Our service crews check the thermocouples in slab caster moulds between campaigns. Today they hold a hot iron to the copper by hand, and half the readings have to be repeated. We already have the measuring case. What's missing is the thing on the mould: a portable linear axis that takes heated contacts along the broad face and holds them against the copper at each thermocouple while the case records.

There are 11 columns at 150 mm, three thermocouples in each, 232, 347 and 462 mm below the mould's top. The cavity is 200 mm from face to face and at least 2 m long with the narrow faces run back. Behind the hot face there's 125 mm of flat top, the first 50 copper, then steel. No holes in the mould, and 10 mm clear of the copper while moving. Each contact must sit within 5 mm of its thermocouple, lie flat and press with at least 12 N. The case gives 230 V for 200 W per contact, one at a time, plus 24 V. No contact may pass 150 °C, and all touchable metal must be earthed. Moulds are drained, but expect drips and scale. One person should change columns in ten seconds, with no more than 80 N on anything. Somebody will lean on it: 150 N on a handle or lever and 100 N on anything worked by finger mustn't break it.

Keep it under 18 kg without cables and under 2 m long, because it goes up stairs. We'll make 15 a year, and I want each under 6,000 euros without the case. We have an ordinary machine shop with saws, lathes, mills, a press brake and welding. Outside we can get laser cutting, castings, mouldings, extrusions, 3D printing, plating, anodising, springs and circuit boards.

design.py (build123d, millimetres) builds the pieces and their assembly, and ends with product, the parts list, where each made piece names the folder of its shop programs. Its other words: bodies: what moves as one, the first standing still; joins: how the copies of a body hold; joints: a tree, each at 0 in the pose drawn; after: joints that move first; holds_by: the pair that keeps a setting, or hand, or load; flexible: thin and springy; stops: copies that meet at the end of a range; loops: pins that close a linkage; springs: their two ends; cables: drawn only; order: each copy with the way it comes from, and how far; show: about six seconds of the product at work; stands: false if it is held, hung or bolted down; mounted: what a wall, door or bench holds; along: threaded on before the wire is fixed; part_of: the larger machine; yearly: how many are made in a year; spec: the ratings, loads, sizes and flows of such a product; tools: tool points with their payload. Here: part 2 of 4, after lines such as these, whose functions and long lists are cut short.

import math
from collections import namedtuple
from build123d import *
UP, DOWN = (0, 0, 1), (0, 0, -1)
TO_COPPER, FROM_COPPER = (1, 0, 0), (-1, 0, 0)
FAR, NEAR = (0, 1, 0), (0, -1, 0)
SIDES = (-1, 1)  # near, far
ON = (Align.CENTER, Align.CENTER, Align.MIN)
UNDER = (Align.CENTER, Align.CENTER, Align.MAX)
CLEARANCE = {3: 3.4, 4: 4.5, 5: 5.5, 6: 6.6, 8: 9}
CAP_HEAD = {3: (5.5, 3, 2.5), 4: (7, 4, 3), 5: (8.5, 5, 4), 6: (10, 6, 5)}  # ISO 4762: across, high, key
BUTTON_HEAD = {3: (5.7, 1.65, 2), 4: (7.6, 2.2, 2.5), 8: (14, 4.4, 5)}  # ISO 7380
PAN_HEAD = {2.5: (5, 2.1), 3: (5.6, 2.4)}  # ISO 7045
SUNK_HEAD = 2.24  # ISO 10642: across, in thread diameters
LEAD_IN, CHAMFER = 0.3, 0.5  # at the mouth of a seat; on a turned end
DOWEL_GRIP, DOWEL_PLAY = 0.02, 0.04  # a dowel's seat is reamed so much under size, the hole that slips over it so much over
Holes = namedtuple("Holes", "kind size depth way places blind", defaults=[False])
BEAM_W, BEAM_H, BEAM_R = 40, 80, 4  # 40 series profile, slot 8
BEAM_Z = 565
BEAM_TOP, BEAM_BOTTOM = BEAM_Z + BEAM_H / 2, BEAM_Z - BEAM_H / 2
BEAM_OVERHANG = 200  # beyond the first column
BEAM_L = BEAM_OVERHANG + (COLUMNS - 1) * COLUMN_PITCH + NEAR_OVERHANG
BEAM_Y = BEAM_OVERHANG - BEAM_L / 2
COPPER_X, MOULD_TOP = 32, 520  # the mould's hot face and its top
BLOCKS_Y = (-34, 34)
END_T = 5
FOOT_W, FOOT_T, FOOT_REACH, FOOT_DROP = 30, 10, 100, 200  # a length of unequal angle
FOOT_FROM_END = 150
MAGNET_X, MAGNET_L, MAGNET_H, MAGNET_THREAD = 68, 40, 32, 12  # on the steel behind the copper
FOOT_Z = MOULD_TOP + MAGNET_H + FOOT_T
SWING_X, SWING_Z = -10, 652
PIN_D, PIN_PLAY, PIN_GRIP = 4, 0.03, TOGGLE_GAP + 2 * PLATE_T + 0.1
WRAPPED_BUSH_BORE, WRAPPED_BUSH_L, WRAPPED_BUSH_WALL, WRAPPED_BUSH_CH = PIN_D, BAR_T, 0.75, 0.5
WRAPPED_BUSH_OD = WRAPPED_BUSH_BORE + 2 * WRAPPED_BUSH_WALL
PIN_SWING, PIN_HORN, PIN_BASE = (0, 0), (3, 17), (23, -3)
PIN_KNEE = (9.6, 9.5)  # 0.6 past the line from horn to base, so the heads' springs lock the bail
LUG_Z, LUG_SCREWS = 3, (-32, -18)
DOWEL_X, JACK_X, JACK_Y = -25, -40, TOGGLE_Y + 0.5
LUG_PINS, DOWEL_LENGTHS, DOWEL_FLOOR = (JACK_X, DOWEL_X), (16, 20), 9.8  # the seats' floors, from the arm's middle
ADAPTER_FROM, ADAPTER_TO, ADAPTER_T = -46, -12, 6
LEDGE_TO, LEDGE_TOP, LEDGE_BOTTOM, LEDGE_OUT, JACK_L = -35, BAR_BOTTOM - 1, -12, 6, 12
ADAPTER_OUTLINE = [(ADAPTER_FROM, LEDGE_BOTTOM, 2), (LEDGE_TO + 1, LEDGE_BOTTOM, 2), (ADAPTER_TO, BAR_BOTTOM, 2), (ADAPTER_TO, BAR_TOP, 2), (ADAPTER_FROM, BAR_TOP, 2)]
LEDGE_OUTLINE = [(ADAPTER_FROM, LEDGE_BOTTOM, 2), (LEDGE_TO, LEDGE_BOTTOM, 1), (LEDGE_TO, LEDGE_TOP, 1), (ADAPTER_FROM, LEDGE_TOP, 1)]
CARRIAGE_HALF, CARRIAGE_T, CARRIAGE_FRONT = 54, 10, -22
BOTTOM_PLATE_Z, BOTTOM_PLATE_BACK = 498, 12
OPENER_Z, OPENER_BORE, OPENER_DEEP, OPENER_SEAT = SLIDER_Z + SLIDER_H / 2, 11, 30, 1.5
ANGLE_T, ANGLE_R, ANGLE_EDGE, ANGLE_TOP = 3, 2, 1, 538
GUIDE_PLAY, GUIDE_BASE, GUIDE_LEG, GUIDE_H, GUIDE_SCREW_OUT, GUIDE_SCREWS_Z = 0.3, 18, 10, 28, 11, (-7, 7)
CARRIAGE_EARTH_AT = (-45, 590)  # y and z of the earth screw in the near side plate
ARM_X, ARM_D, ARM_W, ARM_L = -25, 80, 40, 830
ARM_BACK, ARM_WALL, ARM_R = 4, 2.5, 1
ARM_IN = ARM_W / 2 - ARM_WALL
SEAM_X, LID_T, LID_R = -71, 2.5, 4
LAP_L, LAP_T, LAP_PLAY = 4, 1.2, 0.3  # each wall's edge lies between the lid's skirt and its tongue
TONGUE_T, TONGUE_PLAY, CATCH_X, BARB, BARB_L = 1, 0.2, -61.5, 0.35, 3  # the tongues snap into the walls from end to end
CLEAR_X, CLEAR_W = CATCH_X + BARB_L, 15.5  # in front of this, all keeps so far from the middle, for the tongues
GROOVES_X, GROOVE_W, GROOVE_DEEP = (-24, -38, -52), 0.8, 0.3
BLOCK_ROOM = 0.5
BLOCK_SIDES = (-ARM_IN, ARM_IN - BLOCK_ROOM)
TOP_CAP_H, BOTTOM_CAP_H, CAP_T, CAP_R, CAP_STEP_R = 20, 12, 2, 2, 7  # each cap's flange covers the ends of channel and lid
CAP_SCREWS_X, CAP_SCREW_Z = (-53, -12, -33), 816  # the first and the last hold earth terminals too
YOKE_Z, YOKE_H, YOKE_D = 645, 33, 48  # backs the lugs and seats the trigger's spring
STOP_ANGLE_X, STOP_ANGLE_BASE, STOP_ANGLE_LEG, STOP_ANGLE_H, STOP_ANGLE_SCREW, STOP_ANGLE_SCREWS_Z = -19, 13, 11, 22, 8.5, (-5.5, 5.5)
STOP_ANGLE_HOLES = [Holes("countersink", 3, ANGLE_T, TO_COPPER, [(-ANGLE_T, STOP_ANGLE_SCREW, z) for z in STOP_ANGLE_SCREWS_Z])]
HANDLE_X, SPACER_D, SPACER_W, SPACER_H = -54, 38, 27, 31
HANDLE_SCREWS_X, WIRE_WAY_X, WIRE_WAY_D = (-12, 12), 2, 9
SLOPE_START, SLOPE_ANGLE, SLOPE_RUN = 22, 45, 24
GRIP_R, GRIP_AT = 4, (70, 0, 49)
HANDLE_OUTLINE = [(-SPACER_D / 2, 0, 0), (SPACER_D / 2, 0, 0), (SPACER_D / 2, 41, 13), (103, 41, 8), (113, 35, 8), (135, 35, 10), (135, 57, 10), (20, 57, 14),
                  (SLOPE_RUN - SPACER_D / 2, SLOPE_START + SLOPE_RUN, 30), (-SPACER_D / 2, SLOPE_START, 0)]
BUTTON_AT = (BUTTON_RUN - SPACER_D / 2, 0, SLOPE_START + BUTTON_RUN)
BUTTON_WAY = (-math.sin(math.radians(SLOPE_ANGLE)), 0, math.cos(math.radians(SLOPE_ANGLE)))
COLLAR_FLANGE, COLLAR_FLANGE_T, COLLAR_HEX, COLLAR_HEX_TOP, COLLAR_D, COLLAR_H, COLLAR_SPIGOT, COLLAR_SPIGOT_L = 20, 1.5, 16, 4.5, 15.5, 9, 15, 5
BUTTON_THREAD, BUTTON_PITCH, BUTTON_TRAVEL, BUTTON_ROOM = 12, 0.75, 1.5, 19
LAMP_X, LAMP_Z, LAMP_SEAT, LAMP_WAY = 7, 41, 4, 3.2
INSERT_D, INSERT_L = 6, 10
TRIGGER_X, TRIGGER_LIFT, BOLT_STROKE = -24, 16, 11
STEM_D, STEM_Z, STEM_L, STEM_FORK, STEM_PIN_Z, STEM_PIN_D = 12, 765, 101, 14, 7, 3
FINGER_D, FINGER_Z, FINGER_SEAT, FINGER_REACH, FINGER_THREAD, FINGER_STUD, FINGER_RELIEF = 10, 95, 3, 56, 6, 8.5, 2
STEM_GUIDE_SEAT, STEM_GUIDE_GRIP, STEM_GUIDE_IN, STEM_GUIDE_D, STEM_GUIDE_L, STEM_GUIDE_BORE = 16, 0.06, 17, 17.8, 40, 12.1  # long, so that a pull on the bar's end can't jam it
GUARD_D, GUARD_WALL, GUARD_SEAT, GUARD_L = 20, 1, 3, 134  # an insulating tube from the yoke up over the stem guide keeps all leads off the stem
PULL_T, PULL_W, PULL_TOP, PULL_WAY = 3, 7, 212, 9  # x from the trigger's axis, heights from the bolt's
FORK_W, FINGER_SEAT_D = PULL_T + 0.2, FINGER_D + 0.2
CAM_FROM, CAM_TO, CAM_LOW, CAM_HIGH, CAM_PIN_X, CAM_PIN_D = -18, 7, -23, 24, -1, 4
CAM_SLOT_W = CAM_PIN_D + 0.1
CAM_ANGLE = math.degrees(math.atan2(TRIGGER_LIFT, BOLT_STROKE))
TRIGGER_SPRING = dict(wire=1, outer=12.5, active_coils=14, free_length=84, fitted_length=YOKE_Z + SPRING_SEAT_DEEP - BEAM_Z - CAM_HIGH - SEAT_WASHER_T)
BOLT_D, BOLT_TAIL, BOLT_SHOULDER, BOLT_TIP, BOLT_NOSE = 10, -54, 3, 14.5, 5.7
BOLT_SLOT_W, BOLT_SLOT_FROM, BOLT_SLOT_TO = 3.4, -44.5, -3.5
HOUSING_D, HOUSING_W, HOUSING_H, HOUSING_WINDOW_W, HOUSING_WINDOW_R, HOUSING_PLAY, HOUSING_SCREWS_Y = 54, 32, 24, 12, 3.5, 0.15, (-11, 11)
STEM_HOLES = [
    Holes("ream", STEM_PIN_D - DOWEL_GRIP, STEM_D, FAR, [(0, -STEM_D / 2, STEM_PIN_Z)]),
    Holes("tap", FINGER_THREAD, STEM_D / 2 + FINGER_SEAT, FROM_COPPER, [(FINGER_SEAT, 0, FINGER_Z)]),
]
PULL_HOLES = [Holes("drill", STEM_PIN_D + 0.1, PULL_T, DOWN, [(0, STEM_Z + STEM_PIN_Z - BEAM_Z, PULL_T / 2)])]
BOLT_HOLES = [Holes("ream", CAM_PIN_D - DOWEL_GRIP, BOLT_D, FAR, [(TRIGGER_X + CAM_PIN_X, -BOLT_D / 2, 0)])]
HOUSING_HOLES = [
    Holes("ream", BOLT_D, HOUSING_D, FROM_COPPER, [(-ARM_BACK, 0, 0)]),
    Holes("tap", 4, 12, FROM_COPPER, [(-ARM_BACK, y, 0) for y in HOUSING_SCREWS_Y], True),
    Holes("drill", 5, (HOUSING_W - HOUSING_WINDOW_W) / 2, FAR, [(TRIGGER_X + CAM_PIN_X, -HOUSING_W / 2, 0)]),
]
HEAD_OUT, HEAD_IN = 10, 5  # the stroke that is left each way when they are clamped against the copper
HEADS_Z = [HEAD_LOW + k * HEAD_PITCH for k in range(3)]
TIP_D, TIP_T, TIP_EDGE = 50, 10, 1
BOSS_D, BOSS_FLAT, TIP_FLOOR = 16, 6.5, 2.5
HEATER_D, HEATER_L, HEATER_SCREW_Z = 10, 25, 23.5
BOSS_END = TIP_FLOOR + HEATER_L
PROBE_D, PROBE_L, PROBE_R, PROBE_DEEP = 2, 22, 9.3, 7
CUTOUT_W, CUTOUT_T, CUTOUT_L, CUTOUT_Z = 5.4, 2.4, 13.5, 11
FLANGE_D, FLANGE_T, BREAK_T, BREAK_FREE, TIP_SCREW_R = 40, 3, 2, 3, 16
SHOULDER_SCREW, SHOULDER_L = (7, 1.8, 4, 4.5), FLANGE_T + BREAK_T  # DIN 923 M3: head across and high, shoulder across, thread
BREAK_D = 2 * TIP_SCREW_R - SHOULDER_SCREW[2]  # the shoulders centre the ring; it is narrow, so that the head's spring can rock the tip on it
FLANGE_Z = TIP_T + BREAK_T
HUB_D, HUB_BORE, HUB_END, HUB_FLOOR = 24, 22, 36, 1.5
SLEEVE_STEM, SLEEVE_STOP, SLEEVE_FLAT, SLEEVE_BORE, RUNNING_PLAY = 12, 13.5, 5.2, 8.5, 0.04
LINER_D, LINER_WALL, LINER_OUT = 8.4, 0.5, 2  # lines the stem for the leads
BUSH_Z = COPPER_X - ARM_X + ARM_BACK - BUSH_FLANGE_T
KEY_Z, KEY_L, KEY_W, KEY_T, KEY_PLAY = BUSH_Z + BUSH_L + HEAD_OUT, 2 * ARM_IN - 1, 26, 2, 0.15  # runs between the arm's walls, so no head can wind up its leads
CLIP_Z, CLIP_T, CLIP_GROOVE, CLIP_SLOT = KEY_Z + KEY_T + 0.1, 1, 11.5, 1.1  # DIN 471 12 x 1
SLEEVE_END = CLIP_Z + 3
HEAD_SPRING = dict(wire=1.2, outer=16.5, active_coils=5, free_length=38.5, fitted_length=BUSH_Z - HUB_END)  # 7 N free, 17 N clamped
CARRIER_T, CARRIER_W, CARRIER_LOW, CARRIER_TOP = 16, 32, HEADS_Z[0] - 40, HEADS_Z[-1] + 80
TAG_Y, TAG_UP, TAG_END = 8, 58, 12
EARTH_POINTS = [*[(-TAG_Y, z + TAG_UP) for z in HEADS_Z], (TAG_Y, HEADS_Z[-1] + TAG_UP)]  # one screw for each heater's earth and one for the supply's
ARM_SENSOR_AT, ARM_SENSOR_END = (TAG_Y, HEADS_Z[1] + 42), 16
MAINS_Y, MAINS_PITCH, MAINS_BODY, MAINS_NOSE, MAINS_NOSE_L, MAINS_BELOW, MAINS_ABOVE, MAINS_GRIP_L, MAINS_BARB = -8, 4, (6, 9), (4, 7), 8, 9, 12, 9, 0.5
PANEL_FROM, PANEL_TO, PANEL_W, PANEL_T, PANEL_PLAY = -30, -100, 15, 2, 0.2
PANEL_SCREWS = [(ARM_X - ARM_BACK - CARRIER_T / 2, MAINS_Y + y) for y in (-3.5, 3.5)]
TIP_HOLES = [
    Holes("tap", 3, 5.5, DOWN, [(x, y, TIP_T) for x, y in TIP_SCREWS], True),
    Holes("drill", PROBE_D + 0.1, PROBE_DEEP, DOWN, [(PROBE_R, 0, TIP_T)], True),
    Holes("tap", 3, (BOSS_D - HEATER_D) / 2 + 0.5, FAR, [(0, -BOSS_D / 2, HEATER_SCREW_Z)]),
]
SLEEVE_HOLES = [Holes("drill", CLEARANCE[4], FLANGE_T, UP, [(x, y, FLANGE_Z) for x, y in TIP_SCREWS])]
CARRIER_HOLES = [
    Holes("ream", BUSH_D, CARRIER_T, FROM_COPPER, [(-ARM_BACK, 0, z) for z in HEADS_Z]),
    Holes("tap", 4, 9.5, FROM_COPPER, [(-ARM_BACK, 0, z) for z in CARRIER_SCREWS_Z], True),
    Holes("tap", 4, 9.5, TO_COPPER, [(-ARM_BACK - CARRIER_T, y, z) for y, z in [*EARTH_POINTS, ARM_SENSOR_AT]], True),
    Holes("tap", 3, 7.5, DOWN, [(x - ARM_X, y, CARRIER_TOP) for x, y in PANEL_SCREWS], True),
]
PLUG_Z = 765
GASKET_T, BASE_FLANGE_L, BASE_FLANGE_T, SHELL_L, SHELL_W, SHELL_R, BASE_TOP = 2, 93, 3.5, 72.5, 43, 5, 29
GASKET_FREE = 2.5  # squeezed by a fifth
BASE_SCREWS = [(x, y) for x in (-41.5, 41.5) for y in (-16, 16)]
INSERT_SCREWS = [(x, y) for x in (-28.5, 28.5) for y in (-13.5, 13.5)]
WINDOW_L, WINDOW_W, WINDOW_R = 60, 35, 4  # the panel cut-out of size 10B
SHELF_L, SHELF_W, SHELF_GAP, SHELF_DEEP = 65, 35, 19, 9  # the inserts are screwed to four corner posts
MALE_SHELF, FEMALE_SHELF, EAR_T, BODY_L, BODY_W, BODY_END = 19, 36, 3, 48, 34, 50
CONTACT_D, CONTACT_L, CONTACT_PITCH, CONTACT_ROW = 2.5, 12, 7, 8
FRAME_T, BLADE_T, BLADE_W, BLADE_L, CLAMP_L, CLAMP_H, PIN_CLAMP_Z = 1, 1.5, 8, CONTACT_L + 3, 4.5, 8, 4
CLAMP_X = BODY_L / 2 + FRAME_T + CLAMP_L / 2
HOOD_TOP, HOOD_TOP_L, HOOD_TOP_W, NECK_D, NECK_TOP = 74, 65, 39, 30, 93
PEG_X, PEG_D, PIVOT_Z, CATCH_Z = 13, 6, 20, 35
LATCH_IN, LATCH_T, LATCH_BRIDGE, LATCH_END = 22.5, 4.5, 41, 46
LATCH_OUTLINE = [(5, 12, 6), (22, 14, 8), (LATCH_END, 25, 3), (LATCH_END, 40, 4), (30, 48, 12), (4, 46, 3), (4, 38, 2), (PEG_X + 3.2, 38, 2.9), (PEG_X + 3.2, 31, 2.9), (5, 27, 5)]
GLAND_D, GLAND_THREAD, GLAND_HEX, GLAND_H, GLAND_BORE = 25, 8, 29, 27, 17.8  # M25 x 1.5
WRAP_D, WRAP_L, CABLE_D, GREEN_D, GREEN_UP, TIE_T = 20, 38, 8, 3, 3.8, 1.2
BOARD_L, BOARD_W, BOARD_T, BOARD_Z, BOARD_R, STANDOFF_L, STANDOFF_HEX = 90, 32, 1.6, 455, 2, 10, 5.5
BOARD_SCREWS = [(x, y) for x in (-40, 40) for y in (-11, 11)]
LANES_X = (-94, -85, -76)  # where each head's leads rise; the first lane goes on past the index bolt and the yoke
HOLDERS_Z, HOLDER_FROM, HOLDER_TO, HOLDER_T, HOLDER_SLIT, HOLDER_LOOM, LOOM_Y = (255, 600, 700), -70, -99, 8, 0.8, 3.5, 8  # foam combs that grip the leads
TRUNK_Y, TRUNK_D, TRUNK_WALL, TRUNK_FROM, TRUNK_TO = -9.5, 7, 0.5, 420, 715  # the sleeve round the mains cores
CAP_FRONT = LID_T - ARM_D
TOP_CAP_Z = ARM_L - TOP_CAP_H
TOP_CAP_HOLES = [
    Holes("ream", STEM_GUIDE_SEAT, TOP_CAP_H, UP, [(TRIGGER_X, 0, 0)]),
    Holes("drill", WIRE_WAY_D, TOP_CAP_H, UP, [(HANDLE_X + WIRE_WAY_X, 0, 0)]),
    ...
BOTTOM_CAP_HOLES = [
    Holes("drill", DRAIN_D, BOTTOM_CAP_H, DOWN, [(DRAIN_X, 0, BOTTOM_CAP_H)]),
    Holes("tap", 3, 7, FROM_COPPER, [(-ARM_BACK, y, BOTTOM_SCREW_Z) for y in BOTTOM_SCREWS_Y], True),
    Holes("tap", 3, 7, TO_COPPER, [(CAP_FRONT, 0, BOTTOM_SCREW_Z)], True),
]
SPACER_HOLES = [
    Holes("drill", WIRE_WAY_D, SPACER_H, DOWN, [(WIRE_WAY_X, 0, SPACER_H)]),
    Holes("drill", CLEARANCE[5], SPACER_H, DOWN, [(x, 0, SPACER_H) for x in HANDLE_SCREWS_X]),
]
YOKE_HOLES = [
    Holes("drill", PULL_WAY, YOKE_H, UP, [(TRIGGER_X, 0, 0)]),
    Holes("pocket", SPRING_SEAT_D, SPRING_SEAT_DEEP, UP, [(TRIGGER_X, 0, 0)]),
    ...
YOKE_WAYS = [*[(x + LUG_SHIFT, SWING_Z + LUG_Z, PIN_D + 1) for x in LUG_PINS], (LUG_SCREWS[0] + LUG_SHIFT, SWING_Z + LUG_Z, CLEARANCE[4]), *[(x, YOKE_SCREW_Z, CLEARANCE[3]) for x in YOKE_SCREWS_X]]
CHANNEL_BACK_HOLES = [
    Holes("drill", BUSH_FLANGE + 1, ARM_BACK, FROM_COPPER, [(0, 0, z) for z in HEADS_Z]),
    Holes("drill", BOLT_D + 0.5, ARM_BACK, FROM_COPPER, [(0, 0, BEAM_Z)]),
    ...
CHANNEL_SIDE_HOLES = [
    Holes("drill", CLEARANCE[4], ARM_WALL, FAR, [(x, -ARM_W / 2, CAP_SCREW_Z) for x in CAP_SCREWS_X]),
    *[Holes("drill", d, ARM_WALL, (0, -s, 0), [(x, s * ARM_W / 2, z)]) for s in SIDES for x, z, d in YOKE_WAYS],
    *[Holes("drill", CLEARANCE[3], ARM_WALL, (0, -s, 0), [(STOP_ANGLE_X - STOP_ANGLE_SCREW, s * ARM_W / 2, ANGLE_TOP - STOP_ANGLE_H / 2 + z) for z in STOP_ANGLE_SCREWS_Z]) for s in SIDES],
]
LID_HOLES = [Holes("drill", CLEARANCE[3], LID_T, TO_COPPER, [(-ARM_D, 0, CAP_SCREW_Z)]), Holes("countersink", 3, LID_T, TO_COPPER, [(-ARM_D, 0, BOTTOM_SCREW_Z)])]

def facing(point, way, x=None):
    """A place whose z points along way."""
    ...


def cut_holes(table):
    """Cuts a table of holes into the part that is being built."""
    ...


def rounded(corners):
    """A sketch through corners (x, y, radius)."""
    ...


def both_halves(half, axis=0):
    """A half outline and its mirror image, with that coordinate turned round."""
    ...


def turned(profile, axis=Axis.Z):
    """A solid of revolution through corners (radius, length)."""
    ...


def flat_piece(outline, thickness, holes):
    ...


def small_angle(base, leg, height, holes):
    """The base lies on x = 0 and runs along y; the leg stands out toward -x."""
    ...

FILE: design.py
def adapter_holes(hand):
    """z = 0 lies on the arm's wall."""
    out = (0, 0, hand)
    return [
        Holes("ream", PIN_D + DOWEL_PLAY, ADAPTER_T, out, [(x, LUG_Z, 0) for x in LUG_PINS]),
        Holes("drill", CLEARANCE[4], ADAPTER_T, out, [(LUG_SCREWS[0], LUG_Z, 0)]),
        Holes("tap", 4, ADAPTER_T, out, [(LUG_SCREWS[1], LUG_Z, 0)]),
        Holes("tap", 4, LEDGE_TOP - LEDGE_BOTTOM, FAR, [(JACK_X, LEDGE_BOTTOM, hand * (JACK_Y - ARM_W / 2))]),
    ]


def make_near_adapter():
    with BuildPart() as adapter:
        extrude(rounded(ADAPTER_OUTLINE), amount=ADAPTER_T, dir=UP)
        extrude(rounded(LEDGE_OUTLINE), amount=ADAPTER_T + LEDGE_OUT, dir=UP)
        cut_holes(adapter_holes(1))
    return adapter.part


def make_far_adapter():
    with BuildPart() as adapter:
        mirror(make_near_adapter(), about=Plane.XY)
    return adapter.part


def make_wrapped_bush_bush():
    lead = WRAPPED_BUSH_CH * math.tan(math.radians(20))
    with BuildPart() as bush:
        Cylinder(WRAPPED_BUSH_OD / 2, WRAPPED_BUSH_L, align=(Align.CENTER, Align.CENTER, Align.MIN))
        chamfer(bush.edges().filter_by(GeomType.CIRCLE), WRAPPED_BUSH_CH, lead, reference=bush.faces().filter_by(GeomType.CYLINDER)[0])
        Cylinder(WRAPPED_BUSH_BORE / 2, 3 * WRAPPED_BUSH_L, mode=Mode.SUBTRACT)
        chamfer(bush.edges().filter_by(GeomType.CIRCLE).filter_by(lambda e: abs(e.radius - WRAPPED_BUSH_BORE / 2) < 0.01), 0.2 * WRAPPED_BUSH_WALL)
        with Locations((0, -WRAPPED_BUSH_OD / 2, 0)):
            Box(0.1 + 0.008 * WRAPPED_BUSH_OD, WRAPPED_BUSH_OD, 3 * WRAPPED_BUSH_L, mode=Mode.SUBTRACT)  # the joint
    return bush.part


def make_toggle_pin():
    r = (PIN_D - PIN_PLAY) / 2
    return turned([(0, 1), (2.6, 1), (3, 0.6), (3, 0), (r, 0), (r, -PIN_GRIP), (1.6, -PIN_GRIP), (1.6, -PIN_GRIP - 0.65), (r, -PIN_GRIP - 0.65), (r, -PIN_GRIP - 1.6), (r - 0.4, -PIN_GRIP - 2), (0, -PIN_GRIP - 2)])


# ================================================================ arm
def channel_section():
    w = ARM_W / 2
    grooves = [corner for x in GROOVES_X for corner in ((x + GROOVE_W / 2, w, 0), (x, w - GROOVE_DEEP, 0), (x - GROOVE_W / 2, w, 0))]
    lap = [(SEAM_X + 0.4, w, 0), (SEAM_X, w - 0.4, 0), (SEAM_X, ARM_IN + LAP_T, 0), (SEAM_X - LAP_L, ARM_IN + LAP_T, 0), (SEAM_X - LAP_L, ARM_IN, 0)]
    floor = ARM_IN + BARB + TONGUE_PLAY
    catch = [(CATCH_X, ARM_IN, 0), (CATCH_X, floor, 0), (CLEAR_X, floor, 0), (CLEAR_X + 0.5, ARM_IN, 0)]
    return rounded(both_halves([(0, w, ARM_R), *grooves, *lap, *catch, (-ARM_BACK, ARM_IN, 0)], 1))


def make_channel():
    with BuildPart() as channel:
        with BuildSketch(Plane.XY.offset(CAP_T)):
            add(channel_section())
        extrude(amount=ARM_L - 2 * CAP_T)
        with BuildSketch(Plane.YZ):  # the connector's leads come through here
            with Locations((0, PLUG_Z)):
                RectangleRounded(WINDOW_W, WINDOW_L, WINDOW_R)
        extrude(amount=-ARM_BACK, mode=Mode.SUBTRACT)
        cut_holes(CHANNEL_BACK_HOLES + CHANNEL_SIDE_HOLES)
    return channel.part


def lid_section():
    w, skirt, end, floor = ARM_W / 2, ARM_IN + LAP_T + LAP_PLAY, SEAM_X - 0.4, SEAM_X - LAP_L - 0.5
    outer, inner, catch = ARM_IN - TONGUE_PLAY, ARM_IN - TONGUE_PLAY - TONGUE_T, CATCH_X + 0.05
    tongue = [(floor, outer, 0), (catch, outer, 0), (catch, ARM_IN + BARB, 0), (catch + 0.5, ARM_IN + BARB, 0), (CLEAR_X, outer - 0.2, 0), (CLEAR_X, inner, 0), (CAP_FRONT, inner, 0.5)]
    return rounded(both_halves([(-ARM_D, w, LID_R), (end, w, 0), (end, skirt, 0), (floor, skirt, 0), *tongue], 1))


def make_lid():
    with BuildPart() as lid:
        with BuildSketch(Plane.XY.offset(CAP_T)):
            add(lid_section())
        extrude(amount=ARM_L - 2 * CAP_T)
        cut_holes(LID_HOLES)
    return lid.part


def end_cap(height, flange_z, holes):
    """A spigot that fills the duct, narrower between the lid's tongues, and a flange over its end."""
    near, far = ([(-ARM_BACK, y, 0.5), (CLEAR_X + BARB_L, y, 2), (CLEAR_X - 0.5, s * CLEAR_W, CAP_STEP_R), (CAP_FRONT, s * CLEAR_W, CAP_R)] for s, y in zip(SIDES, BLOCK_SIDES))
    with BuildPart() as cap:
        with BuildSketch(Plane.XY.offset(flange_z)):
            add(rounded(both_halves([(0, ARM_W / 2, ARM_R), (-ARM_D, ARM_W / 2, LID_R)], 1)))
        extrude(amount=CAP_T)
        extrude(rounded(far + near[::-1]), amount=height, dir=UP)
        cut_holes(holes)
    return cap.part


def make_top_cap():
    return end_cap(TOP_CAP_H, TOP_CAP_H - CAP_T, TOP_CAP_HOLES)


def make_bottom_cap():
    return end_cap(BOTTOM_CAP_H, 0, BOTTOM_CAP_HOLES)


def make_yoke():
    (near, far), front = BLOCK_SIDES, -ARM_BACK - YOKE_D
    with BuildPart() as yoke:
        extrude(rounded([(-ARM_BACK, far, 0.5), (front, far, CAP_R), (front, near, CAP_R), (-ARM_BACK, near, 0.5)]), amount=YOKE_H, dir=UP)
        cut_holes(YOKE_HOLES)
    return yoke.part


def make_yoke_shim():
    """Between the yoke and the far wall; it is also cut 0.2 and 0.8 thick, to suit the profile."""
    with BuildPart() as shim:
        with BuildSketch():
            with Locations((-ARM_BACK - CHAMFER, 0)):
                RectangleRounded(YOKE_D - 2 * CHAMFER, YOKE_H, 2, align=(Align.MAX, Align.MIN))
            for x, z, d in YOKE_WAYS:
                with Locations((x, z - YOKE_Z)):
                    Circle(d / 2, mode=Mode.SUBTRACT)
        extrude(amount=BLOCK_ROOM)
    return shim.part


def make_stop_angle():
    return small_angle(STOP_ANGLE_BASE, STOP_ANGLE_LEG, STOP_ANGLE_H, STOP_ANGLE_HOLES)


def make_spacer():
    with BuildPart() as spacer:
        with BuildSketch():
            Circle(SPACER_D / 2)
            Rectangle(SPACER_D, SPACER_W, mode=Mode.INTERSECT)
        extrude(amount=SPACER_H)
        cut_holes(SPACER_HOLES)
    return spacer.part


def make_handle():
    w, reach = SPACER_W / 2, max(x for x, _, _ in HANDLE_OUTLINE)
    with BuildPart() as handle:
        with BuildSketch(Plane.XZ):
            add(rounded(HANDLE_OUTLINE))
        extrude(amount=w, both=True)
        long_edges = [e for e in handle.edges() if abs(abs(e.center().Y) - w) < 0.01 and e.center().Z > 1 and e.center().X > 1 - SPACER_D / 2]
        fillet(long_edges, GRIP_R)
        with BuildSketch():  # round at the front, like the spacer
            Circle(SPACER_D / 2)
            Rectangle(reach + 1, SPACER_D, align=(Align.MIN, Align.CENTER))
        extrude(amount=2 * SPACER_H, mode=Mode.INTERSECT)
        with Locations(facing(BUTTON_AT, BUTTON_WAY)):
            Cylinder(COLLAR_SPIGOT / 2 + 0.1, COLLAR_SPIGOT_L + 1, align=UNDER, mode=Mode.SUBTRACT)
            Cylinder(BUTTON_THREAD / 2, BUTTON_ROOM, align=UNDER, mode=Mode.SUBTRACT)
        with Locations((WIRE_WAY_X, 0, 0)):
            Cylinder(WIRE_WAY_D / 2, SLOPE_START, align=ON, mode=Mode.SUBTRACT)
        with Locations((LAMP_X, 0, LAMP_Z)):
            Cylinder(LAMP_SEAT / 2, SPACER_H, align=ON, mode=Mode.SUBTRACT)
            Cylinder(LAMP_WAY / 2, LAMP_Z - SLOPE_START, align=UNDER, mode=Mode.SUBTRACT)
        with Locations(*[(x, 0, 0) for x in HANDLE_SCREWS_X]):
            Cylinder(INSERT_D / 2, INSERT_L + 1, align=ON, mode=Mode.SUBTRACT)
    return handle.part


def collar_profile(hexagon):
    r = COLLAR_D / 2
    return [(COLLAR_SPIGOT / 2 - CHAMFER, -COLLAR_SPIGOT_L), (COLLAR_SPIGOT / 2, CHAMFER - COLLAR_SPIGOT_L), (COLLAR_SPIGOT / 2, 0), (COLLAR_FLANGE / 2, 0), (COLLAR_FLANGE / 2, hexagon),
            (r, hexagon), (r, COLLAR_H - CHAMFER), (r - CHAMFER, COLLAR_H)]


def make_button_collar():
    with BuildPart() as collar:
        add(turned([(BUTTON_THREAD / 2, -COLLAR_SPIGOT_L), *collar_profile(COLLAR_FLANGE_T), (BUTTON_THREAD / 2, COLLAR_H)]))
        with BuildSketch(Plane.XY.offset(COLLAR_FLANGE_T)):
            RegularPolygon(COLLAR_HEX / 2, 6, major_radius=False)
            Circle(BUTTON_THREAD / 2, mode=Mode.SUBTRACT)
        extrude(amount=COLLAR_HEX_TOP - COLLAR_FLANGE_T)
    return collar.part


def make_button_body():
    with BuildPart() as body:
        add(turned([(0, -18), (5, -18), (5, -12), (6, -12), (6, 0), (7, 0), (7, 0.7), (6.2, 1.5), (4.6, 1.5), (4.6, -1 - BUTTON_TRAVEL), (0, -1 - BUTTON_TRAVEL)]))
        with Locations((-2.5, 0, -18), (2.5, 0, -18)):
            Box(0.5, 2.2, 5, align=UNDER)
    return body.part


def make_button():
    with BuildPart() as button:
        with Locations((0, 0, -1)):
            Cylinder(4.5, 4.5, align=ON)
        fillet(button.edges().sort_by(Axis.Z)[-1], 1.5)
    return button.part


def make_lamp():
    with BuildPart() as lamp:
        Cylinder(1.5, 5.2, align=ON)
        fillet(lamp.edges().sort_by(Axis.Z)[-1], 1.4)
        Cylinder(1.9, 1, align=ON)
        with Locations((0, -1.2, 0), (0, 1.2, 0)):
            Box(0.5, 0.5, 4, align=UNDER)
    return lamp.part


# ================================================================ trigger and index bolt
def stem_profile():
    r = (STEM_D - RUNNING_PLAY) / 2
    return [(r - CHAMFER, 0), (r, CHAMFER), (r, STEM_L - CHAMFER), (r - CHAMFER, STEM_L)]


def make_trigger_stem():
    with BuildPart() as stem:
        add(turned([(0, 0), *stem_profile(), (0, STEM_L)]))
        Box(STEM_D, FORK_W, STEM_FORK, align=ON, mode=Mode.SUBTRACT)
        with Locations(facing((FINGER_SEAT, 0, FINGER_Z), TO_COPPER)):
            Cylinder(FINGER_SEAT_D / 2, STEM_D, align=ON, mode=Mode.SUBTRACT)
        cut_holes(STEM_HOLES)
    return stem.part


def stem_guide_profile():
    seat, r, low = (STEM_GUIDE_SEAT + STEM_GUIDE_GRIP) / 2, STEM_GUIDE_D / 2, STEM_GUIDE_IN - STEM_GUIDE_L
    return [(seat - CHAMFER, STEM_GUIDE_IN), (seat, STEM_GUIDE_IN - CHAMFER), (seat, 0), (r, 0), (r, low + CHAMFER), (r - CHAMFER, low)]


def make_stem_guide():
    bore, low = STEM_GUIDE_BORE / 2, STEM_GUIDE_IN - STEM_GUIDE_L
    return turned([(bore, STEM_GUIDE_IN), *stem_guide_profile(), (bore + LEAD_IN, low), (bore, low + LEAD_IN)])


def make_guard_tube():
    return ring(GUARD_D, GUARD_D - 2 * GUARD_WALL, GUARD_L)


def finger_profile():
    r, end, stud, root = FINGER_D / 2, FINGER_REACH - FINGER_SEAT, FINGER_THREAD / 2, FINGER_THREAD / 2 - 0.7
    return [(root, -FINGER_STUD), (stud, 0.7 - FINGER_STUD), (stud, -FINGER_RELIEF), (root, -FINGER_RELIEF), (root, 0), (r, 0), (r, end - 0.8), (r - 0.8, end)]


def make_finger_bar():
    return turned([(0, -FINGER_STUD), *finger_profile(), (0, FINGER_REACH - FINGER_SEAT)])


def pull_bar_outline():
    w = PULL_W / 2
    return rounded([(CAM_FROM, CAM_LOW, 2), (CAM_TO, CAM_LOW, 2), (CAM_TO, CAM_HIGH, 0.5), (w, CAM_HIGH, 0), (w, PULL_TOP, 2), (-w, PULL_TOP, 2), (-w, CAM_HIGH, 0),
                    (-CAM_TO, CAM_HIGH, 0.5), (CAM_FROM, CAM_HIGH - 8, 2)])


def make_pull_bar():
    with BuildSketch() as outline:
        add(pull_bar_outline())
        with Locations((CAM_PIN_X - BOLT_STROKE / 2, -TRIGGER_LIFT / 2)):
            SlotOverall(math.hypot(BOLT_STROKE, TRIGGER_LIFT) + CAM_PIN_D, CAM_SLOT_W, CAM_ANGLE, mode=Mode.SUBTRACT)
    return flat_piece(outline.sketch, PULL_T, PULL_HOLES)


def bolt_profile():
    r, nose = (BOLT_D - 2 * RUNNING_PLAY) / 2, BOLT_NOSE / 2
    return [(r - CHAMFER, BOLT_TAIL), (r, BOLT_TAIL + CHAMFER), (r, BOLT_SHOULDER - CHAMFER), (r - CHAMFER, BOLT_SHOULDER), (nose, BOLT_SHOULDER), (nose, BOLT_TIP - 1), (nose - 0.6, BOLT_TIP)]


def make_index_bolt():
    with BuildPart() as bolt:
        add(turned([(0, BOLT_TAIL), *bolt_profile(), (0, BOLT_TIP)], Axis.X))
        with BuildSketch():
            with Locations(((BOLT_SLOT_FROM + BOLT_SLOT_TO) / 2, 0)):
                SlotOverall(BOLT_SLOT_TO - BOLT_SLOT_FROM, BOLT_SLOT_W)
        extrude(amount=BOLT_D, both=True, mode=Mode.SUBTRACT)
        cut_holes(BOLT_HOLES)
    return bolt.part


def make_index_housing():
    with BuildPart() as housing:
        with BuildSketch():
            with Locations((-ARM_BACK, 0)):
                RectangleRounded(HOUSING_D, HOUSING_W, 2, align=(Align.MAX, Align.CENTER))
            with Locations((TRIGGER_X + (CAM_FROM + CAM_TO) / 2, 0)):
                RectangleRounded(CAM_TO - CAM_FROM + 2 * HOUSING_PLAY, HOUSING_WINDOW_W, HOUSING_WINDOW_R, mode=Mode.SUBTRACT)
        extrude(amount=HOUSING_H / 2, both=True)
        cut_holes(HOUSING_HOLES)
    return housing.part


def coil(spring):
    return ring(spring["outer"], spring["outer"] - 2 * spring["wire"], spring["fitted_length"])


def make_trigger_spring():
    return coil(TRIGGER_SPRING)


# ================================================================ heads
def make_head_carrier():
    with BuildPart() as carrier:
        with Locations((-ARM_BACK, 0, CARRIER_LOW)):
            Box(CARRIER_T, CARRIER_W, CARRIER_TOP - CARRIER_LOW, align=(Align.MAX, Align.CENTER, Align.MIN))
        cut_holes(CARRIER_HOLES)
    return carrier.part

def tip_profile():
    r, boss = TIP_D / 2, BOSS_D / 2
    return [(r - TIP_EDGE, 0), (r, TIP_EDGE), (r, TIP_T - CHAMFER), (r - CHAMFER, TIP_T), (boss, TIP_T), (boss, BOSS_END - CHAMFER), (boss - CHAMFER, BOSS_END)]


def make_contact_tip():
    bore = HEATER_D / 2
    with BuildPart() as tip:
        add(turned([(0, 0), *tip_profile(), (bore + LEAD_IN, BOSS_END), (bore, BOSS_END - LEAD_IN), (bore, TIP_FLOOR), (0, TIP_FLOOR)]))
        with Locations((0, BOSS_FLAT, TIP_T)):  # the cut-out's seat
            Box(BOSS_D, BOSS_D, BOSS_END, align=(Align.CENTER, Align.MIN, Align.MIN), mode=Mode.SUBTRACT)
        cut_holes(TIP_HOLES)
    return tip.part


def make_heat_break():
    with BuildPart() as sponge:
        with BuildSketch():
            Circle(BREAK_D / 2)
            Circle(HUB_BORE / 2, mode=Mode.SUBTRACT)
        extrude(amount=BREAK_FREE)
    return sponge.part


def sleeve_profile():
    stem, stop, hub = (SLEEVE_STEM - RUNNING_PLAY) / 2, SLEEVE_STOP / 2, HUB_D / 2
    return [(FLANGE_D / 2, FLANGE_Z), (FLANGE_D / 2, FLANGE_Z + FLANGE_T), (hub, FLANGE_Z + FLANGE_T), (hub, HUB_END - CHAMFER), (hub - CHAMFER, HUB_END),
            (stop, HUB_END), (stop, BUSH_Z - HEAD_IN), (stem, BUSH_Z - HEAD_IN), (stem, SLEEVE_END - CHAMFER), (stem - CHAMFER, SLEEVE_END)]


def make_head_sleeve():
    floor = HUB_END - HUB_FLOOR
    with BuildPart() as sleeve:
        add(turned([*sleeve_profile(), (SLEEVE_BORE / 2, SLEEVE_END), (SLEEVE_BORE / 2, floor), (HUB_BORE / 2, floor), (HUB_BORE / 2, FLANGE_Z)]))
        with Locations((0, 0, CLIP_Z)):
            add(ring(HUB_D, CLIP_GROOVE, CLIP_SLOT), mode=Mode.SUBTRACT)
        with Locations((SLEEVE_FLAT, 0, KEY_Z)):  # for the key plate
            Box(SLEEVE_STEM, SLEEVE_STEM, SLEEVE_END, align=(Align.MIN, Align.CENTER, Align.MIN), mode=Mode.SUBTRACT)
        cut_holes(SLEEVE_HOLES)
    return sleeve.part


def make_key_plate():
    with BuildSketch() as hole:
        Circle(SLEEVE_STEM / 2 + KEY_PLAY)
        with Locations((SLEEVE_FLAT + KEY_PLAY, 0)):
            Rectangle(SLEEVE_STEM, SLEEVE_STEM, align=(Align.MIN, Align.CENTER), mode=Mode.SUBTRACT)
    with BuildPart() as plate:
        with BuildSketch():
            RectangleRounded(KEY_W, KEY_L, 2)
            add(hole.sketch, mode=Mode.SUBTRACT)
        extrude(amount=KEY_T)
    return plate.part


def make_lead_sleeve():
    return ring(LINER_D, LINER_D - 2 * LINER_WALL, SLEEVE_END + LINER_OUT - HUB_END + HUB_FLOOR)


def make_head_spring():
    return coil(HEAD_SPRING)


def make_heater():
    r = HEATER_D / 2 - 0.01
    return turned([(0, 0), (r - 0.5, 0), (r, 0.5), (r, HEATER_L), (0, HEATER_L)])


def make_probe():
    return turned([(0, 0), (PROBE_D / 2 - 0.3, 0), (PROBE_D / 2, 0.3), (PROBE_D / 2, PROBE_L), (0, PROBE_L)])


def make_cutout():
    with BuildPart() as cutout:
        with BuildSketch():
            RectangleRounded(CUTOUT_W, CUTOUT_T, 0.5, align=(Align.CENTER, Align.MIN))
        extrude(amount=CUTOUT_L)
    return cutout.part


def make_bush(bore, outside, length, flange, thick):
    return turned([(bore / 2, thick), (flange / 2, thick), (flange / 2, 0), (outside / 2, 0), (outside / 2, thick - length + 0.4), (outside / 2 - 0.4, thick - length), (bore / 2, thick - length)])


def make_circlip():
    inner = CLIP_GROOVE / 2
    with BuildPart() as clip:
        with BuildSketch():
            with Locations((0, 0.35)):
                Circle(inner + 1.45)
            with Locations((-3.35, -0.6 * inner), (3.35, -0.6 * inner)):
                Rectangle(3.4, inner + 3.3, align=(Align.CENTER, Align.MAX))
            Circle(inner + 3.3, mode=Mode.INTERSECT)
            Circle(inner, mode=Mode.SUBTRACT)
            Rectangle(3.3, 2 * inner, align=(Align.CENTER, Align.MAX), mode=Mode.SUBTRACT)
            with Locations((-3.35, -6.5), (3.35, -6.5)):
                Circle(0.85, mode=Mode.SUBTRACT)
        extrude(amount=CLIP_T)
    return clip.part


# ================================================================ connector and wiring
def connector_flange():
    with BuildSketch() as flange:
        RectangleRounded(BASE_FLANGE_L, SHELL_W, 3)
        RectangleRounded(WINDOW_L, WINDOW_W, WINDOW_R, mode=Mode.SUBTRACT)
        with Locations(*BASE_SCREWS):
            Circle(CLEARANCE[4] / 2, mode=Mode.SUBTRACT)
    return flange.sketch


def make_gasket():
    with BuildPart() as gasket:
        extrude(connector_flange(), amount=GASKET_FREE)
    return gasket.part


def pegs(z, out):
    with Locations(*[facing((x, s * (SHELL_W / 2 - 1), z), (0, s, 0)) for x in (-PEG_X, PEG_X) for s in SIDES]):
        Cylinder(PEG_D / 2, out + 1, align=ON)


def corner_posts():
    """An insert's frames are screwed to these."""
    with BuildSketch() as posts:
        RectangleRounded(SHELF_L + 1, SHELF_W + 1, 1)
        Rectangle(BODY_L + 2, SHELL_W, mode=Mode.SUBTRACT)
        Rectangle(SHELL_L, SHELF_GAP, mode=Mode.SUBTRACT)
    return posts.sketch


def make_connector_base():
    with BuildPart() as base:
        with BuildSketch(Plane.XY.offset(GASKET_T)):
            add(connector_flange())
        extrude(amount=BASE_FLANGE_T)
        with BuildSketch(Plane.XY.offset(GASKET_T + BASE_FLANGE_T)):
            RectangleRounded(SHELL_L, SHELL_W, SHELL_R)
            RectangleRounded(WINDOW_L, WINDOW_W, WINDOW_R, mode=Mode.SUBTRACT)
        extrude(amount=BASE_TOP - GASKET_T - BASE_FLANGE_T)
        with BuildSketch(Plane.XY.offset(MALE_SHELF)):
            add(corner_posts())
        extrude(amount=-SHELF_DEEP)
        with Locations((0, 0, MALE_SHELF)):
            Box(SHELF_L, SHELF_W, BASE_TOP, align=ON, mode=Mode.SUBTRACT)
            with Locations(*INSERT_SCREWS):
                Hole(1.5, 7)
        pegs(PIVOT_Z, 3)
    return base.part


def make_hood():
    with BuildPart() as hood:
        with BuildSketch(Plane.XY.offset(BASE_TOP)):
            RectangleRounded(SHELL_L, SHELL_W, SHELL_R)
        extrude(amount=LATCH_BRIDGE - BASE_TOP)
        with BuildSketch(Plane.XY.offset(LATCH_BRIDGE)):
            RectangleRounded(SHELL_L, SHELL_W, SHELL_R)
        with BuildSketch(Plane.XY.offset(HOOD_TOP)):
            RectangleRounded(HOOD_TOP_L, HOOD_TOP_W, SHELL_R)
        loft()
        fillet(hood.faces().sort_by(Axis.Z)[-1].edges(), 3)
        with Locations((0, 0, HOOD_TOP)):
            Cylinder(NECK_D / 2, NECK_TOP - HOOD_TOP, align=ON)
        pegs(CATCH_Z, LATCH_IN + LATCH_T - SHELL_W / 2)
        with Locations((0, 0, FEMALE_SHELF)):
            Box(SHELF_L, SHELF_W, FEMALE_SHELF, align=UNDER, mode=Mode.SUBTRACT)
            Cylinder(GLAND_D / 2, NECK_TOP, align=ON, mode=Mode.SUBTRACT)
        with BuildSketch(Plane.XY.offset(FEMALE_SHELF)):
            RectangleRounded(WINDOW_L, WINDOW_W, WINDOW_R)
        extrude(amount=HOOD_TOP - FEMALE_SHELF - 4, mode=Mode.SUBTRACT)
        with BuildSketch(Plane.XY.offset(FEMALE_SHELF)):
            add(corner_posts())
        extrude(amount=SHELF_DEEP)
        with Locations(*[(x, y, FEMALE_SHELF) for x, y in INSERT_SCREWS]):
            Hole(1.5, 7)
    return hood.part


def contact_insert(low, high, length, mode):
    """The insulating body with its 18 contacts, for the 10B housing."""
    with BuildPart() as insert:
        with BuildSketch(Plane.XY.offset(low)):
            RectangleRounded(BODY_L, BODY_W, 1)
        extrude(amount=high - low)
        with BuildSketch(Plane.XY.offset(MALE_SHELF + EAR_T)):
            with GridLocations(CONTACT_PITCH, CONTACT_ROW, 6, 3):
                Circle(CONTACT_D / 2)
        extrude(amount=length, mode=mode)
    return insert.part


def earth_frame(ears, low, high, clamp, blade):
    """One end of an insert: ears for two screws, a web on the body, the earth's screw clamp, and the blade or the way for it."""
    start = (Align.MIN, Align.CENTER, Align.MIN)
    with BuildPart() as frame:
        with Locations((BODY_L / 2, 0, ears)):
            Box((SHELF_L - 1 - BODY_L) / 2, BODY_W, EAR_T, align=start)
        with Locations((BODY_L / 2, 0, low)):
            Box(FRAME_T, SHELF_GAP - 1, high - low, align=start)
        with Locations((BODY_L / 2 + FRAME_T, 0, clamp)):
            Box(CLAMP_L, BLADE_W, CLAMP_H, align=start)
        with Locations((BODY_L / 2 + FRAME_T, 0, MALE_SHELF + EAR_T)):
            if blade:
                Box(BLADE_T, BLADE_W, BLADE_L, align=start)
            else:
                Box(BLADE_T + 0.5, BLADE_W + 1, BLADE_L, align=start, mode=Mode.SUBTRACT)
        with Locations((CLAMP_X, 0, clamp)):
            Cylinder(CORE_D_MAINS / 2, CLAMP_H, align=ON, mode=Mode.SUBTRACT)
        with Locations(*[(x, y, ears) for x, y in INSERT_SCREWS if x > 0]):
            Cylinder(CLEARANCE[3] / 2, EAR_T, align=ON, mode=Mode.SUBTRACT)
    return frame.part


def make_pin_insert():
    return contact_insert(0, MALE_SHELF + EAR_T, CONTACT_L, Mode.ADD)


def make_pin_frame():
    return earth_frame(MALE_SHELF, PIN_CLAMP_Z, MALE_SHELF, PIN_CLAMP_Z, True)


def make_socket_insert():
    return contact_insert(MALE_SHELF + EAR_T + 1, BODY_END, CONTACT_L + 1, Mode.SUBTRACT)


def make_socket_frame():
    return earth_frame(FEMALE_SHELF - EAR_T, MALE_SHELF + EAR_T + 1, BODY_END, BODY_END - CLAMP_H, False)


def make_latch():
    out = LATCH_IN + LATCH_T
    with BuildPart() as latch:
        with BuildSketch(Plane.XZ):
            add(rounded(LATCH_OUTLINE))
        extrude(amount=out, both=True)
        with BuildSketch():  # a U that goes round the housing's end
            RectangleRounded(2 * LATCH_END - 0.2, 2 * out + 0.2, 8)
            RectangleRounded(2 * LATCH_BRIDGE, 2 * LATCH_IN, 3, mode=Mode.SUBTRACT)
        extrude(amount=HOOD_TOP, mode=Mode.INTERSECT)
        with BuildSketch(Plane.XZ):  # grooves that lead onto the base's pegs
            with Locations((PEG_X / 2, PIVOT_Z)):
                SlotCenterToCenter(PEG_X, PEG_D)
        extrude(amount=SHELL_W / 2 + 3.1, both=True, mode=Mode.SUBTRACT)
        with Locations(*[facing((x, s * out, z), (0, s, 0)) for x, z in ((PEG_X, PIVOT_Z), (PEG_X - 4, 42)) for s in SIDES]):
            Cylinder(2, 0.8, align=ON)  # rivet heads
    return latch.part


def make_gland():
    r = GLAND_D / 2
    with BuildPart() as gland:
        add(turned([(0, -GLAND_THREAD), (r, -GLAND_THREAD), (r, 7.5), (14, 7.5), (14, 21), (12.5, 25), (10, GLAND_H), (0, GLAND_H)]))
        for z, height in ((0, 6.5), (7.5, 10)):  # body and dome nut
            with BuildSketch(Plane.XY.offset(z)):
                RegularPolygon(GLAND_HEX / 2, 6, major_radius=False)
            extrude(amount=height)
        Hole(GLAND_BORE / 2)
    return gland.part


def make_cable_wrap():
    return ring(WRAP_D, GLAND_BORE, WRAP_L)


def make_cable_tie():
    with BuildPart() as tie:
        with BuildSketch():
            with Locations((CABLE_D + 2.5, 0)):
                Rectangle(4.6, 5)
            for grow, mode in ((2 * TIE_T, Mode.ADD), (0, Mode.SUBTRACT)):
                SlotCenterToCenter(CABLE_D, CABLE_D + grow, mode=mode)
                with Locations((0, GREEN_UP)):
                    Circle((GREEN_D + grow) / 2, mode=mode)
        extrude(amount=1.8, both=True)
    return tie.part


def ring_terminal(across, thick, barrel, bore, start, end):
    with BuildPart() as terminal:
        with BuildSketch():
            Circle(across / 2)
            Rectangle(start + 0.6, 0.85 * barrel, align=(Align.MIN, Align.CENTER))
            Circle(2.15, mode=Mode.SUBTRACT)
        extrude(amount=thick)
        with Locations(facing((start, 0, barrel / 2), TO_COPPER)):
            add(ring(barrel, bore, end - start))
    return terminal.part


def make_earth_terminal():
    return ring_terminal(9.5, LUG_T, 5.6, 3.6, 7.5, 13.7)


def make_earth_tag():
    """DIN 46234 4-1, for one core of 0.5 to 1 mm2."""
    return ring_terminal(8, TAG_T, TAG_BARREL, TAG_BARREL - 2 * TAG_T, 7, TAG_END)


def make_arm_sensor():
    return ring_terminal(8, TAG_T, TAG_BARREL, CORE_D_PAIR, 7, ARM_SENSOR_END)


def make_terminal_sleeve():
    with BuildPart() as sleeve:
        with Locations(facing((8.3, 0, 2.8), TO_COPPER)):
            add(turned([(2.83, 0), (3.35, 0), (3.35, 6), (3.6, 7), (3.6, 13.5), (2.83, 13.5)]))
    return sleeve.part


def make_socket_plate():
    with BuildPart() as plate:
        with BuildSketch():
            with Locations((PANEL_FROM, MAINS_Y)):
                RectangleRounded(PANEL_FROM - PANEL_TO, PANEL_W, 1, align=(Align.MAX, Align.CENTER))
            with Locations(*[(x, MAINS_Y) for x in LANES_X]):
                Rectangle(*[side + PANEL_PLAY for side in MAINS_BODY], mode=Mode.SUBTRACT)
            with Locations(*PANEL_SCREWS):
                Circle(CLEARANCE[3] / 2, mode=Mode.SUBTRACT)
        extrude(amount=PANEL_T)
    return plate.part


def keyed_nose(play):
    """One cut corner lets the plug in one way only."""
    with BuildSketch() as nose:
        Rectangle(*[side + play for side in MAINS_NOSE])
        chamfer(nose.vertices().sort_by_distance((*MAINS_NOSE, 0))[0], 1)
    return nose.sketch


def make_head_socket():
    """The plate's underside is z = 0."""
    side = MAINS_BODY[1] / 2
    with BuildPart() as socket:
        with Locations((0, 0, -MAINS_BELOW)):
            Box(*MAINS_BODY, MAINS_BELOW + MAINS_ABOVE, align=ON)
        Box(MAINS_BODY[0] + 2, MAINS_BODY[1] + 3, 1, align=UNDER)
        with BuildSketch(Plane.YZ):  # two ears that snap over the plate, and the nose for the plug's latch
            Polygon(*both_halves([(side + PANEL_PLAY / 2 + MAINS_BARB, PANEL_T), (side, PANEL_T + 4)]), align=None)
            Polygon((side - 1, 1 - MAINS_BELOW), (side, 1 - MAINS_BELOW), (side + MAINS_BARB, 3 - MAINS_BELOW), (side - 1, 3 - MAINS_BELOW), align=None)
        extrude(amount=1.5, both=True)
        with BuildSketch(Plane.XY.offset(-MAINS_BELOW)):
            add(keyed_nose(0.1))
        extrude(amount=MAINS_NOSE_L, mode=Mode.SUBTRACT)
    return socket.part


def make_head_plug():
    """Its shoulder is z = 0."""
    side = MAINS_BODY[1] / 2
    inner, outer = side + MAINS_BARB + 0.05, side + MAINS_BARB + 0.85
    with BuildPart() as plug:
        Box(MAINS_BODY[0] - 1, MAINS_BODY[1] - 0.4, MAINS_GRIP_L, align=UNDER)
        extrude(keyed_nose(0), amount=MAINS_NOSE_L)
        with BuildSketch(Plane.YZ):  # the latch
            Polygon((side - 1, -MAINS_GRIP_L), (outer, -MAINS_GRIP_L), (outer, 4.5), (inner, 4.5), (side + 0.05, 3), (inner, 3), (inner, 2 - MAINS_GRIP_L), (side - 1, 2 - MAINS_GRIP_L), align=None)
        extrude(amount=1.5, both=True)
    return plug.part


def make_trunk_sleeve():
    return ring(TRUNK_D, TRUNK_D - 2 * TRUNK_WALL, TRUNK_TO - TRUNK_FROM)


def make_lead_holder():
    step = ARM_X + CLEAR_X + 1.5
    with BuildPart() as holder:
        with BuildSketch():
            add(rounded(both_halves([(HOLDER_FROM, ARM_IN, 1), (step, ARM_IN, 0), (step, CLEAR_W, 0), (HOLDER_TO, CLEAR_W, 1)], 1)))
            with Locations(*[(x, TRUNK_Y - TRUNK_D / 2 + 1) for x in LANES_X]):
                Rectangle(HOLDER_SLIT, ARM_W, align=(Align.CENTER, Align.MIN), mode=Mode.SUBTRACT)
            for y, d in ((LOOM_Y, HOLDER_LOOM), (TRUNK_Y, TRUNK_D + 0.1)):
                with Locations((LANES_X[0], y)):
                    Circle(d / 2, mode=Mode.SUBTRACT)
        extrude(amount=HOLDER_T)
    return holder.part


def make_sensor_board():
    with BuildPart() as board:
        with BuildSketch():
            RectangleRounded(BOARD_L, BOARD_W, BOARD_R)
            with Locations(*BOARD_SCREWS):
                Circle(1.6, mode=Mode.SUBTRACT)
        extrude(amount=BOARD_T)
    return board.part


# ================================================================ standard parts
def ring(outside, bore, height):
    return turned([(bore / 2, 0), (outside / 2, 0), (outside / 2, height), (bore / 2, height)])


def screw(head, d, length, key, deep):
    """A screw with that head profile and a hexagon socket; the shank points to -z."""
    top = head[-1][1]
    with BuildPart() as part:
        add(turned([(0, -length), (0.38 * d, -length), (d / 2, 0.12 * d - length), *head, (0, top)]))
        with BuildSketch(Plane.XY.offset(top)):
            RegularPolygon(key / 2, 6, major_radius=False)
        extrude(amount=-deep, mode=Mode.SUBTRACT)
    return part.part


def cap_screw(d, length):
    across, high, key = CAP_HEAD[d]
    return screw([(d / 2, 0), (across / 2, 0), (across / 2, 0.9 * high), (0.45 * across, high)], d, length, key, 0.55 * high)


def button_screw(d, length):
    across, high, key = BUTTON_HEAD[d]
    return screw([(d / 2, 0), (across / 2, 0), (across / 2, 0.15 * high), (0.44 * across, 0.5 * high), (0.35 * across, 0.8 * high), (0.24 * across, high)], d, length, key, 0.6 * high)


def sunk_screw(d, length):
    return screw([(d / 2, (1 - SUNK_HEAD) * d / 2), (SUNK_HEAD * d / 2, 0)], d, length, d / 2 + 0.5, 0.44 * d)


def pan_screw(d, length):
    across, high = PAN_HEAD[d]
    with BuildPart() as part:
        add(turned([(0, -length), (0.38 * d, -length), (d / 2, 0.12 * d - length), (d / 2, 0), (across / 2, 0), (across / 2, 0.45 * high), (0.42 * across, 0.8 * high), (0.29 * across, high), (0, high)]))
        with Locations(*[Location((0, 0, high), (0, 0, a)) for a in (0, 90)]):
            Box(d, 0.22 * d, 0.55 * high, align=UNDER, mode=Mode.SUBTRACT)
    return part.part


def set_screw(d, length):
    return screw([(d / 2, 0)], d, length, d / 2, 0.39 * length)


def dowel(d, length):
    r, c = d / 2, d / 10
    return turned([(0, 0), (r - c, 0), (r, c), (r, length - c), (r - c, length), (0, length)])


def hardened_dowel(d, length):
    """ISO 8734; the lead lies on z = 0."""
    r, lead = d / 2, 0.16 * d
    with BuildPart() as pin:
        add(turned([(0, 0), (r - lead * math.tan(math.radians(15)), 0), (r, lead), (r, length), (0, length)]))
        fillet(pin.edges().sort_by(Axis.Z)[-1], 0.08 * d)
    return pin.part


def make_shoulder_screw():
    """DIN 923 M3; the shoulder ends on z = 0."""
    across, high, shoulder, length = SHOULDER_SCREW
    with BuildPart() as part:
        add(turned([(0, -length), (1.15, -length), (1.5, 0.35 - length), (1.5, 0), (shoulder / 2, 0), (shoulder / 2, SHOULDER_L), (across / 2, SHOULDER_L),
                    (across / 2, SHOULDER_L + high - 0.4), (across / 2 - 0.4, SHOULDER_L + high), (0, SHOULDER_L + high)]))
        with Locations((0, 0, SHOULDER_L + high)):
            Box(across, 0.8, high / 2, align=UNDER, mode=Mode.SUBTRACT)
    return part.part


def make_lock_nut():
    """ISO 10511 M3."""
    with BuildPart() as nut:
        add(turned([(1.5, 0), (2.75, 0), (3.2, 0.35), (3.2, 2.05), (2.75, 2.4), (2.6, 2.4), (2.2, 4), (1.5, 4)]))
        with BuildSketch():
            RegularPolygon(2.75, 6, major_radius=False)
        extrude(amount=4, mode=Mode.INTERSECT)
    return nut.part


def make_nut():
    """ISO 4032 M4."""
    with BuildPart() as nut:
        add(turned([(2, 0), (3.5, 0), (4.1, 0.35), (4.1, 2.85), (3.5, 3.2), (2, 3.2)]))
        with BuildSketch():
            RegularPolygon(3.5, 6, major_radius=False)
        extrude(amount=3.2, mode=Mode.INTERSECT)
    return nut.part


def make_lock_washer():
    """DIN 127 B M4, pressed flat."""
    with BuildPart() as washer:
        add(ring(7.6, 4.6, LOCK_WASHER_T))
        with Locations(Location((3.8, 0, LOCK_WASHER_T / 2), (30, 0, 0))):
            Box(3.8, 0.3, 4 * LOCK_WASHER_T, mode=Mode.SUBTRACT)
    return washer.part


def make_e_clip():
    with BuildPart() as clip:
        with BuildSketch():
            Circle(3.5)
            Circle(1.6, mode=Mode.SUBTRACT)
            Rectangle(4, 2.7, align=(Align.MIN, Align.CENTER), mode=Mode.SUBTRACT)
        extrude(amount=0.6)
    return clip.part


def make_insert():
    return turned([(2.5, 0), (INSERT_D / 2, 0), (INSERT_D / 2, -INSERT_L), (2.5, -INSERT_L)])


def make_standoff():
    with BuildPart() as standoff:
        Cylinder(0.59 * STANDOFF_HEX, STANDOFF_L, align=ON)
        chamfer(standoff.edges().filter_by(GeomType.CIRCLE), 0.08 * STANDOFF_HEX)
        with BuildSketch():
            RegularPolygon(STANDOFF_HEX / 2, 6, major_radius=False, rotation=30)
            Circle(1.5, mode=Mode.SUBTRACT)
        extrude(amount=STANDOFF_L, mode=Mode.INTERSECT)
    return standoff.part


# ================================================================ places
ARM = Pos(ARM_X, 0, 0)
ARM_BLOCKS = {"top": ARM * Pos(0, 0, TOP_CAP_Z), "yoke": ARM * Pos(0, 0, YOKE_Z), "index": ARM * Pos(0, 0, BEAM_Z)}
SPACER = ARM * Pos(HANDLE_X, 0, ARM_L)
HANDLE = SPACER * Pos(0, 0, SPACER_H)
COLLAR = HANDLE * facing(BUTTON_AT, BUTTON_WAY)
BUTTON = COLLAR * Pos(0, 0, COLLAR_H)
STEM = ARM * Pos(TRIGGER_X, 0, STEM_Z)
HEADS = [facing((COPPER_X, 0, z), FROM_COPPER, UP) for z in HEADS_Z]
CONNECTOR = facing((ARM_X, 0, PLUG_Z), TO_COPPER, UP)
BOARD = facing((ARM_X - ARM_BACK - STANDOFF_L, 0, BOARD_Z), FROM_COPPER, UP)
EARTH_LUG = facing((ARM_X + CAP_SCREWS_X[0], -ARM_W / 2, CAP_SCREW_Z), NEAR, UP)
ARM_LUG = facing((ARM_X + CAP_SCREWS_X[2], -ARM_W / 2, CAP_SCREW_Z), NEAR, DOWN)  # a lead goes from here to the carriage
CARRIAGE_LUG = facing((CARRIAGE_FRONT - CARRIAGE_T, *CARRIAGE_EARTH_AT), FROM_COPPER, UP)
GUIDE_LUG = facing((0, BEAM_OVERHANG + END_T, BEAM_Z), FAR)
EARTH_LUGS = (EARTH_LUG, ARM_LUG, CARRIAGE_LUG, GUIDE_LUG)
*EARTH_STUDS, ARM_SENSOR = [facing((ARM_X - ARM_BACK - CARRIER_T, y, z), FROM_COPPER, UP if y > 0 else DOWN) for y, z in [*EARTH_POINTS, ARM_SENSOR_AT]]
HEAD_SOCKETS = [Pos(x, MAINS_Y, CARRIER_TOP) for x in LANES_X]
WASHER_T, LOCK_WASHER_T, LUG_T, TAG_T, TAG_BARREL = 0.8, 0.9, 1, 0.8, 3.2
BEAM_ENDS = [Location((0, BEAM_Y + s * BEAM_L / 2, BEAM_BOTTOM), (0, 0, 90 - 90 * s)) for s in SIDES]
FEET = [Location((BEAM_W / 2, BEAM_Y + s * (BEAM_L / 2 - FOOT_FROM_END), FOOT_Z), (180, 0, 0)) for s in SIDES]
MAGNETS = [foot * facing((MAGNET_X + MAGNET_L / 2, 0, FOOT_T + MAGNET_H), DOWN) for foot in FEET]
SWITCHES = [magnet * Pos(MAGNET_L / 2, 0, MAGNET_H / 2) for magnet in MAGNETS]
BLOCK_ENDS = [Location((0, y, BEAM_TOP), (0, 0, 90 - 90 * s)) for y in BLOCKS_Y for s in SIDES]
OPENER = facing((CARRIAGE_FRONT + OPENER_DEEP, 0, OPENER_Z), FROM_COPPER)
SIDE_PLATES = Pos(CARRIAGE_FRONT, 0, BOTTOM_PLATE_Z)
GUIDES = [Location((CARRIAGE_FRONT - CARRIAGE_T, s * (ARM_W / 2 + GUIDE_PLAY), ANGLE_TOP - GUIDE_H / 2), (90 - 90 * s, 0, 0)) for s in SIDES]
STOP_ANGLES = [facing((ARM_X + STOP_ANGLE_X, s * ARM_W / 2, ANGLE_TOP - STOP_ANGLE_H / 2), (0, 0, -s), (0, -s, 0)) for s in SIDES]
TOGGLE_PINS = (PIN_SWING, PIN_BASE, PIN_HORN, PIN_KNEE)


def toggle_plane(y):
    return facing((SWING_X, y, SWING_Z), NEAR)


def pin_place(pin, y=0):
    return SWING_X + pin[0], y, SWING_Z + pin[1]
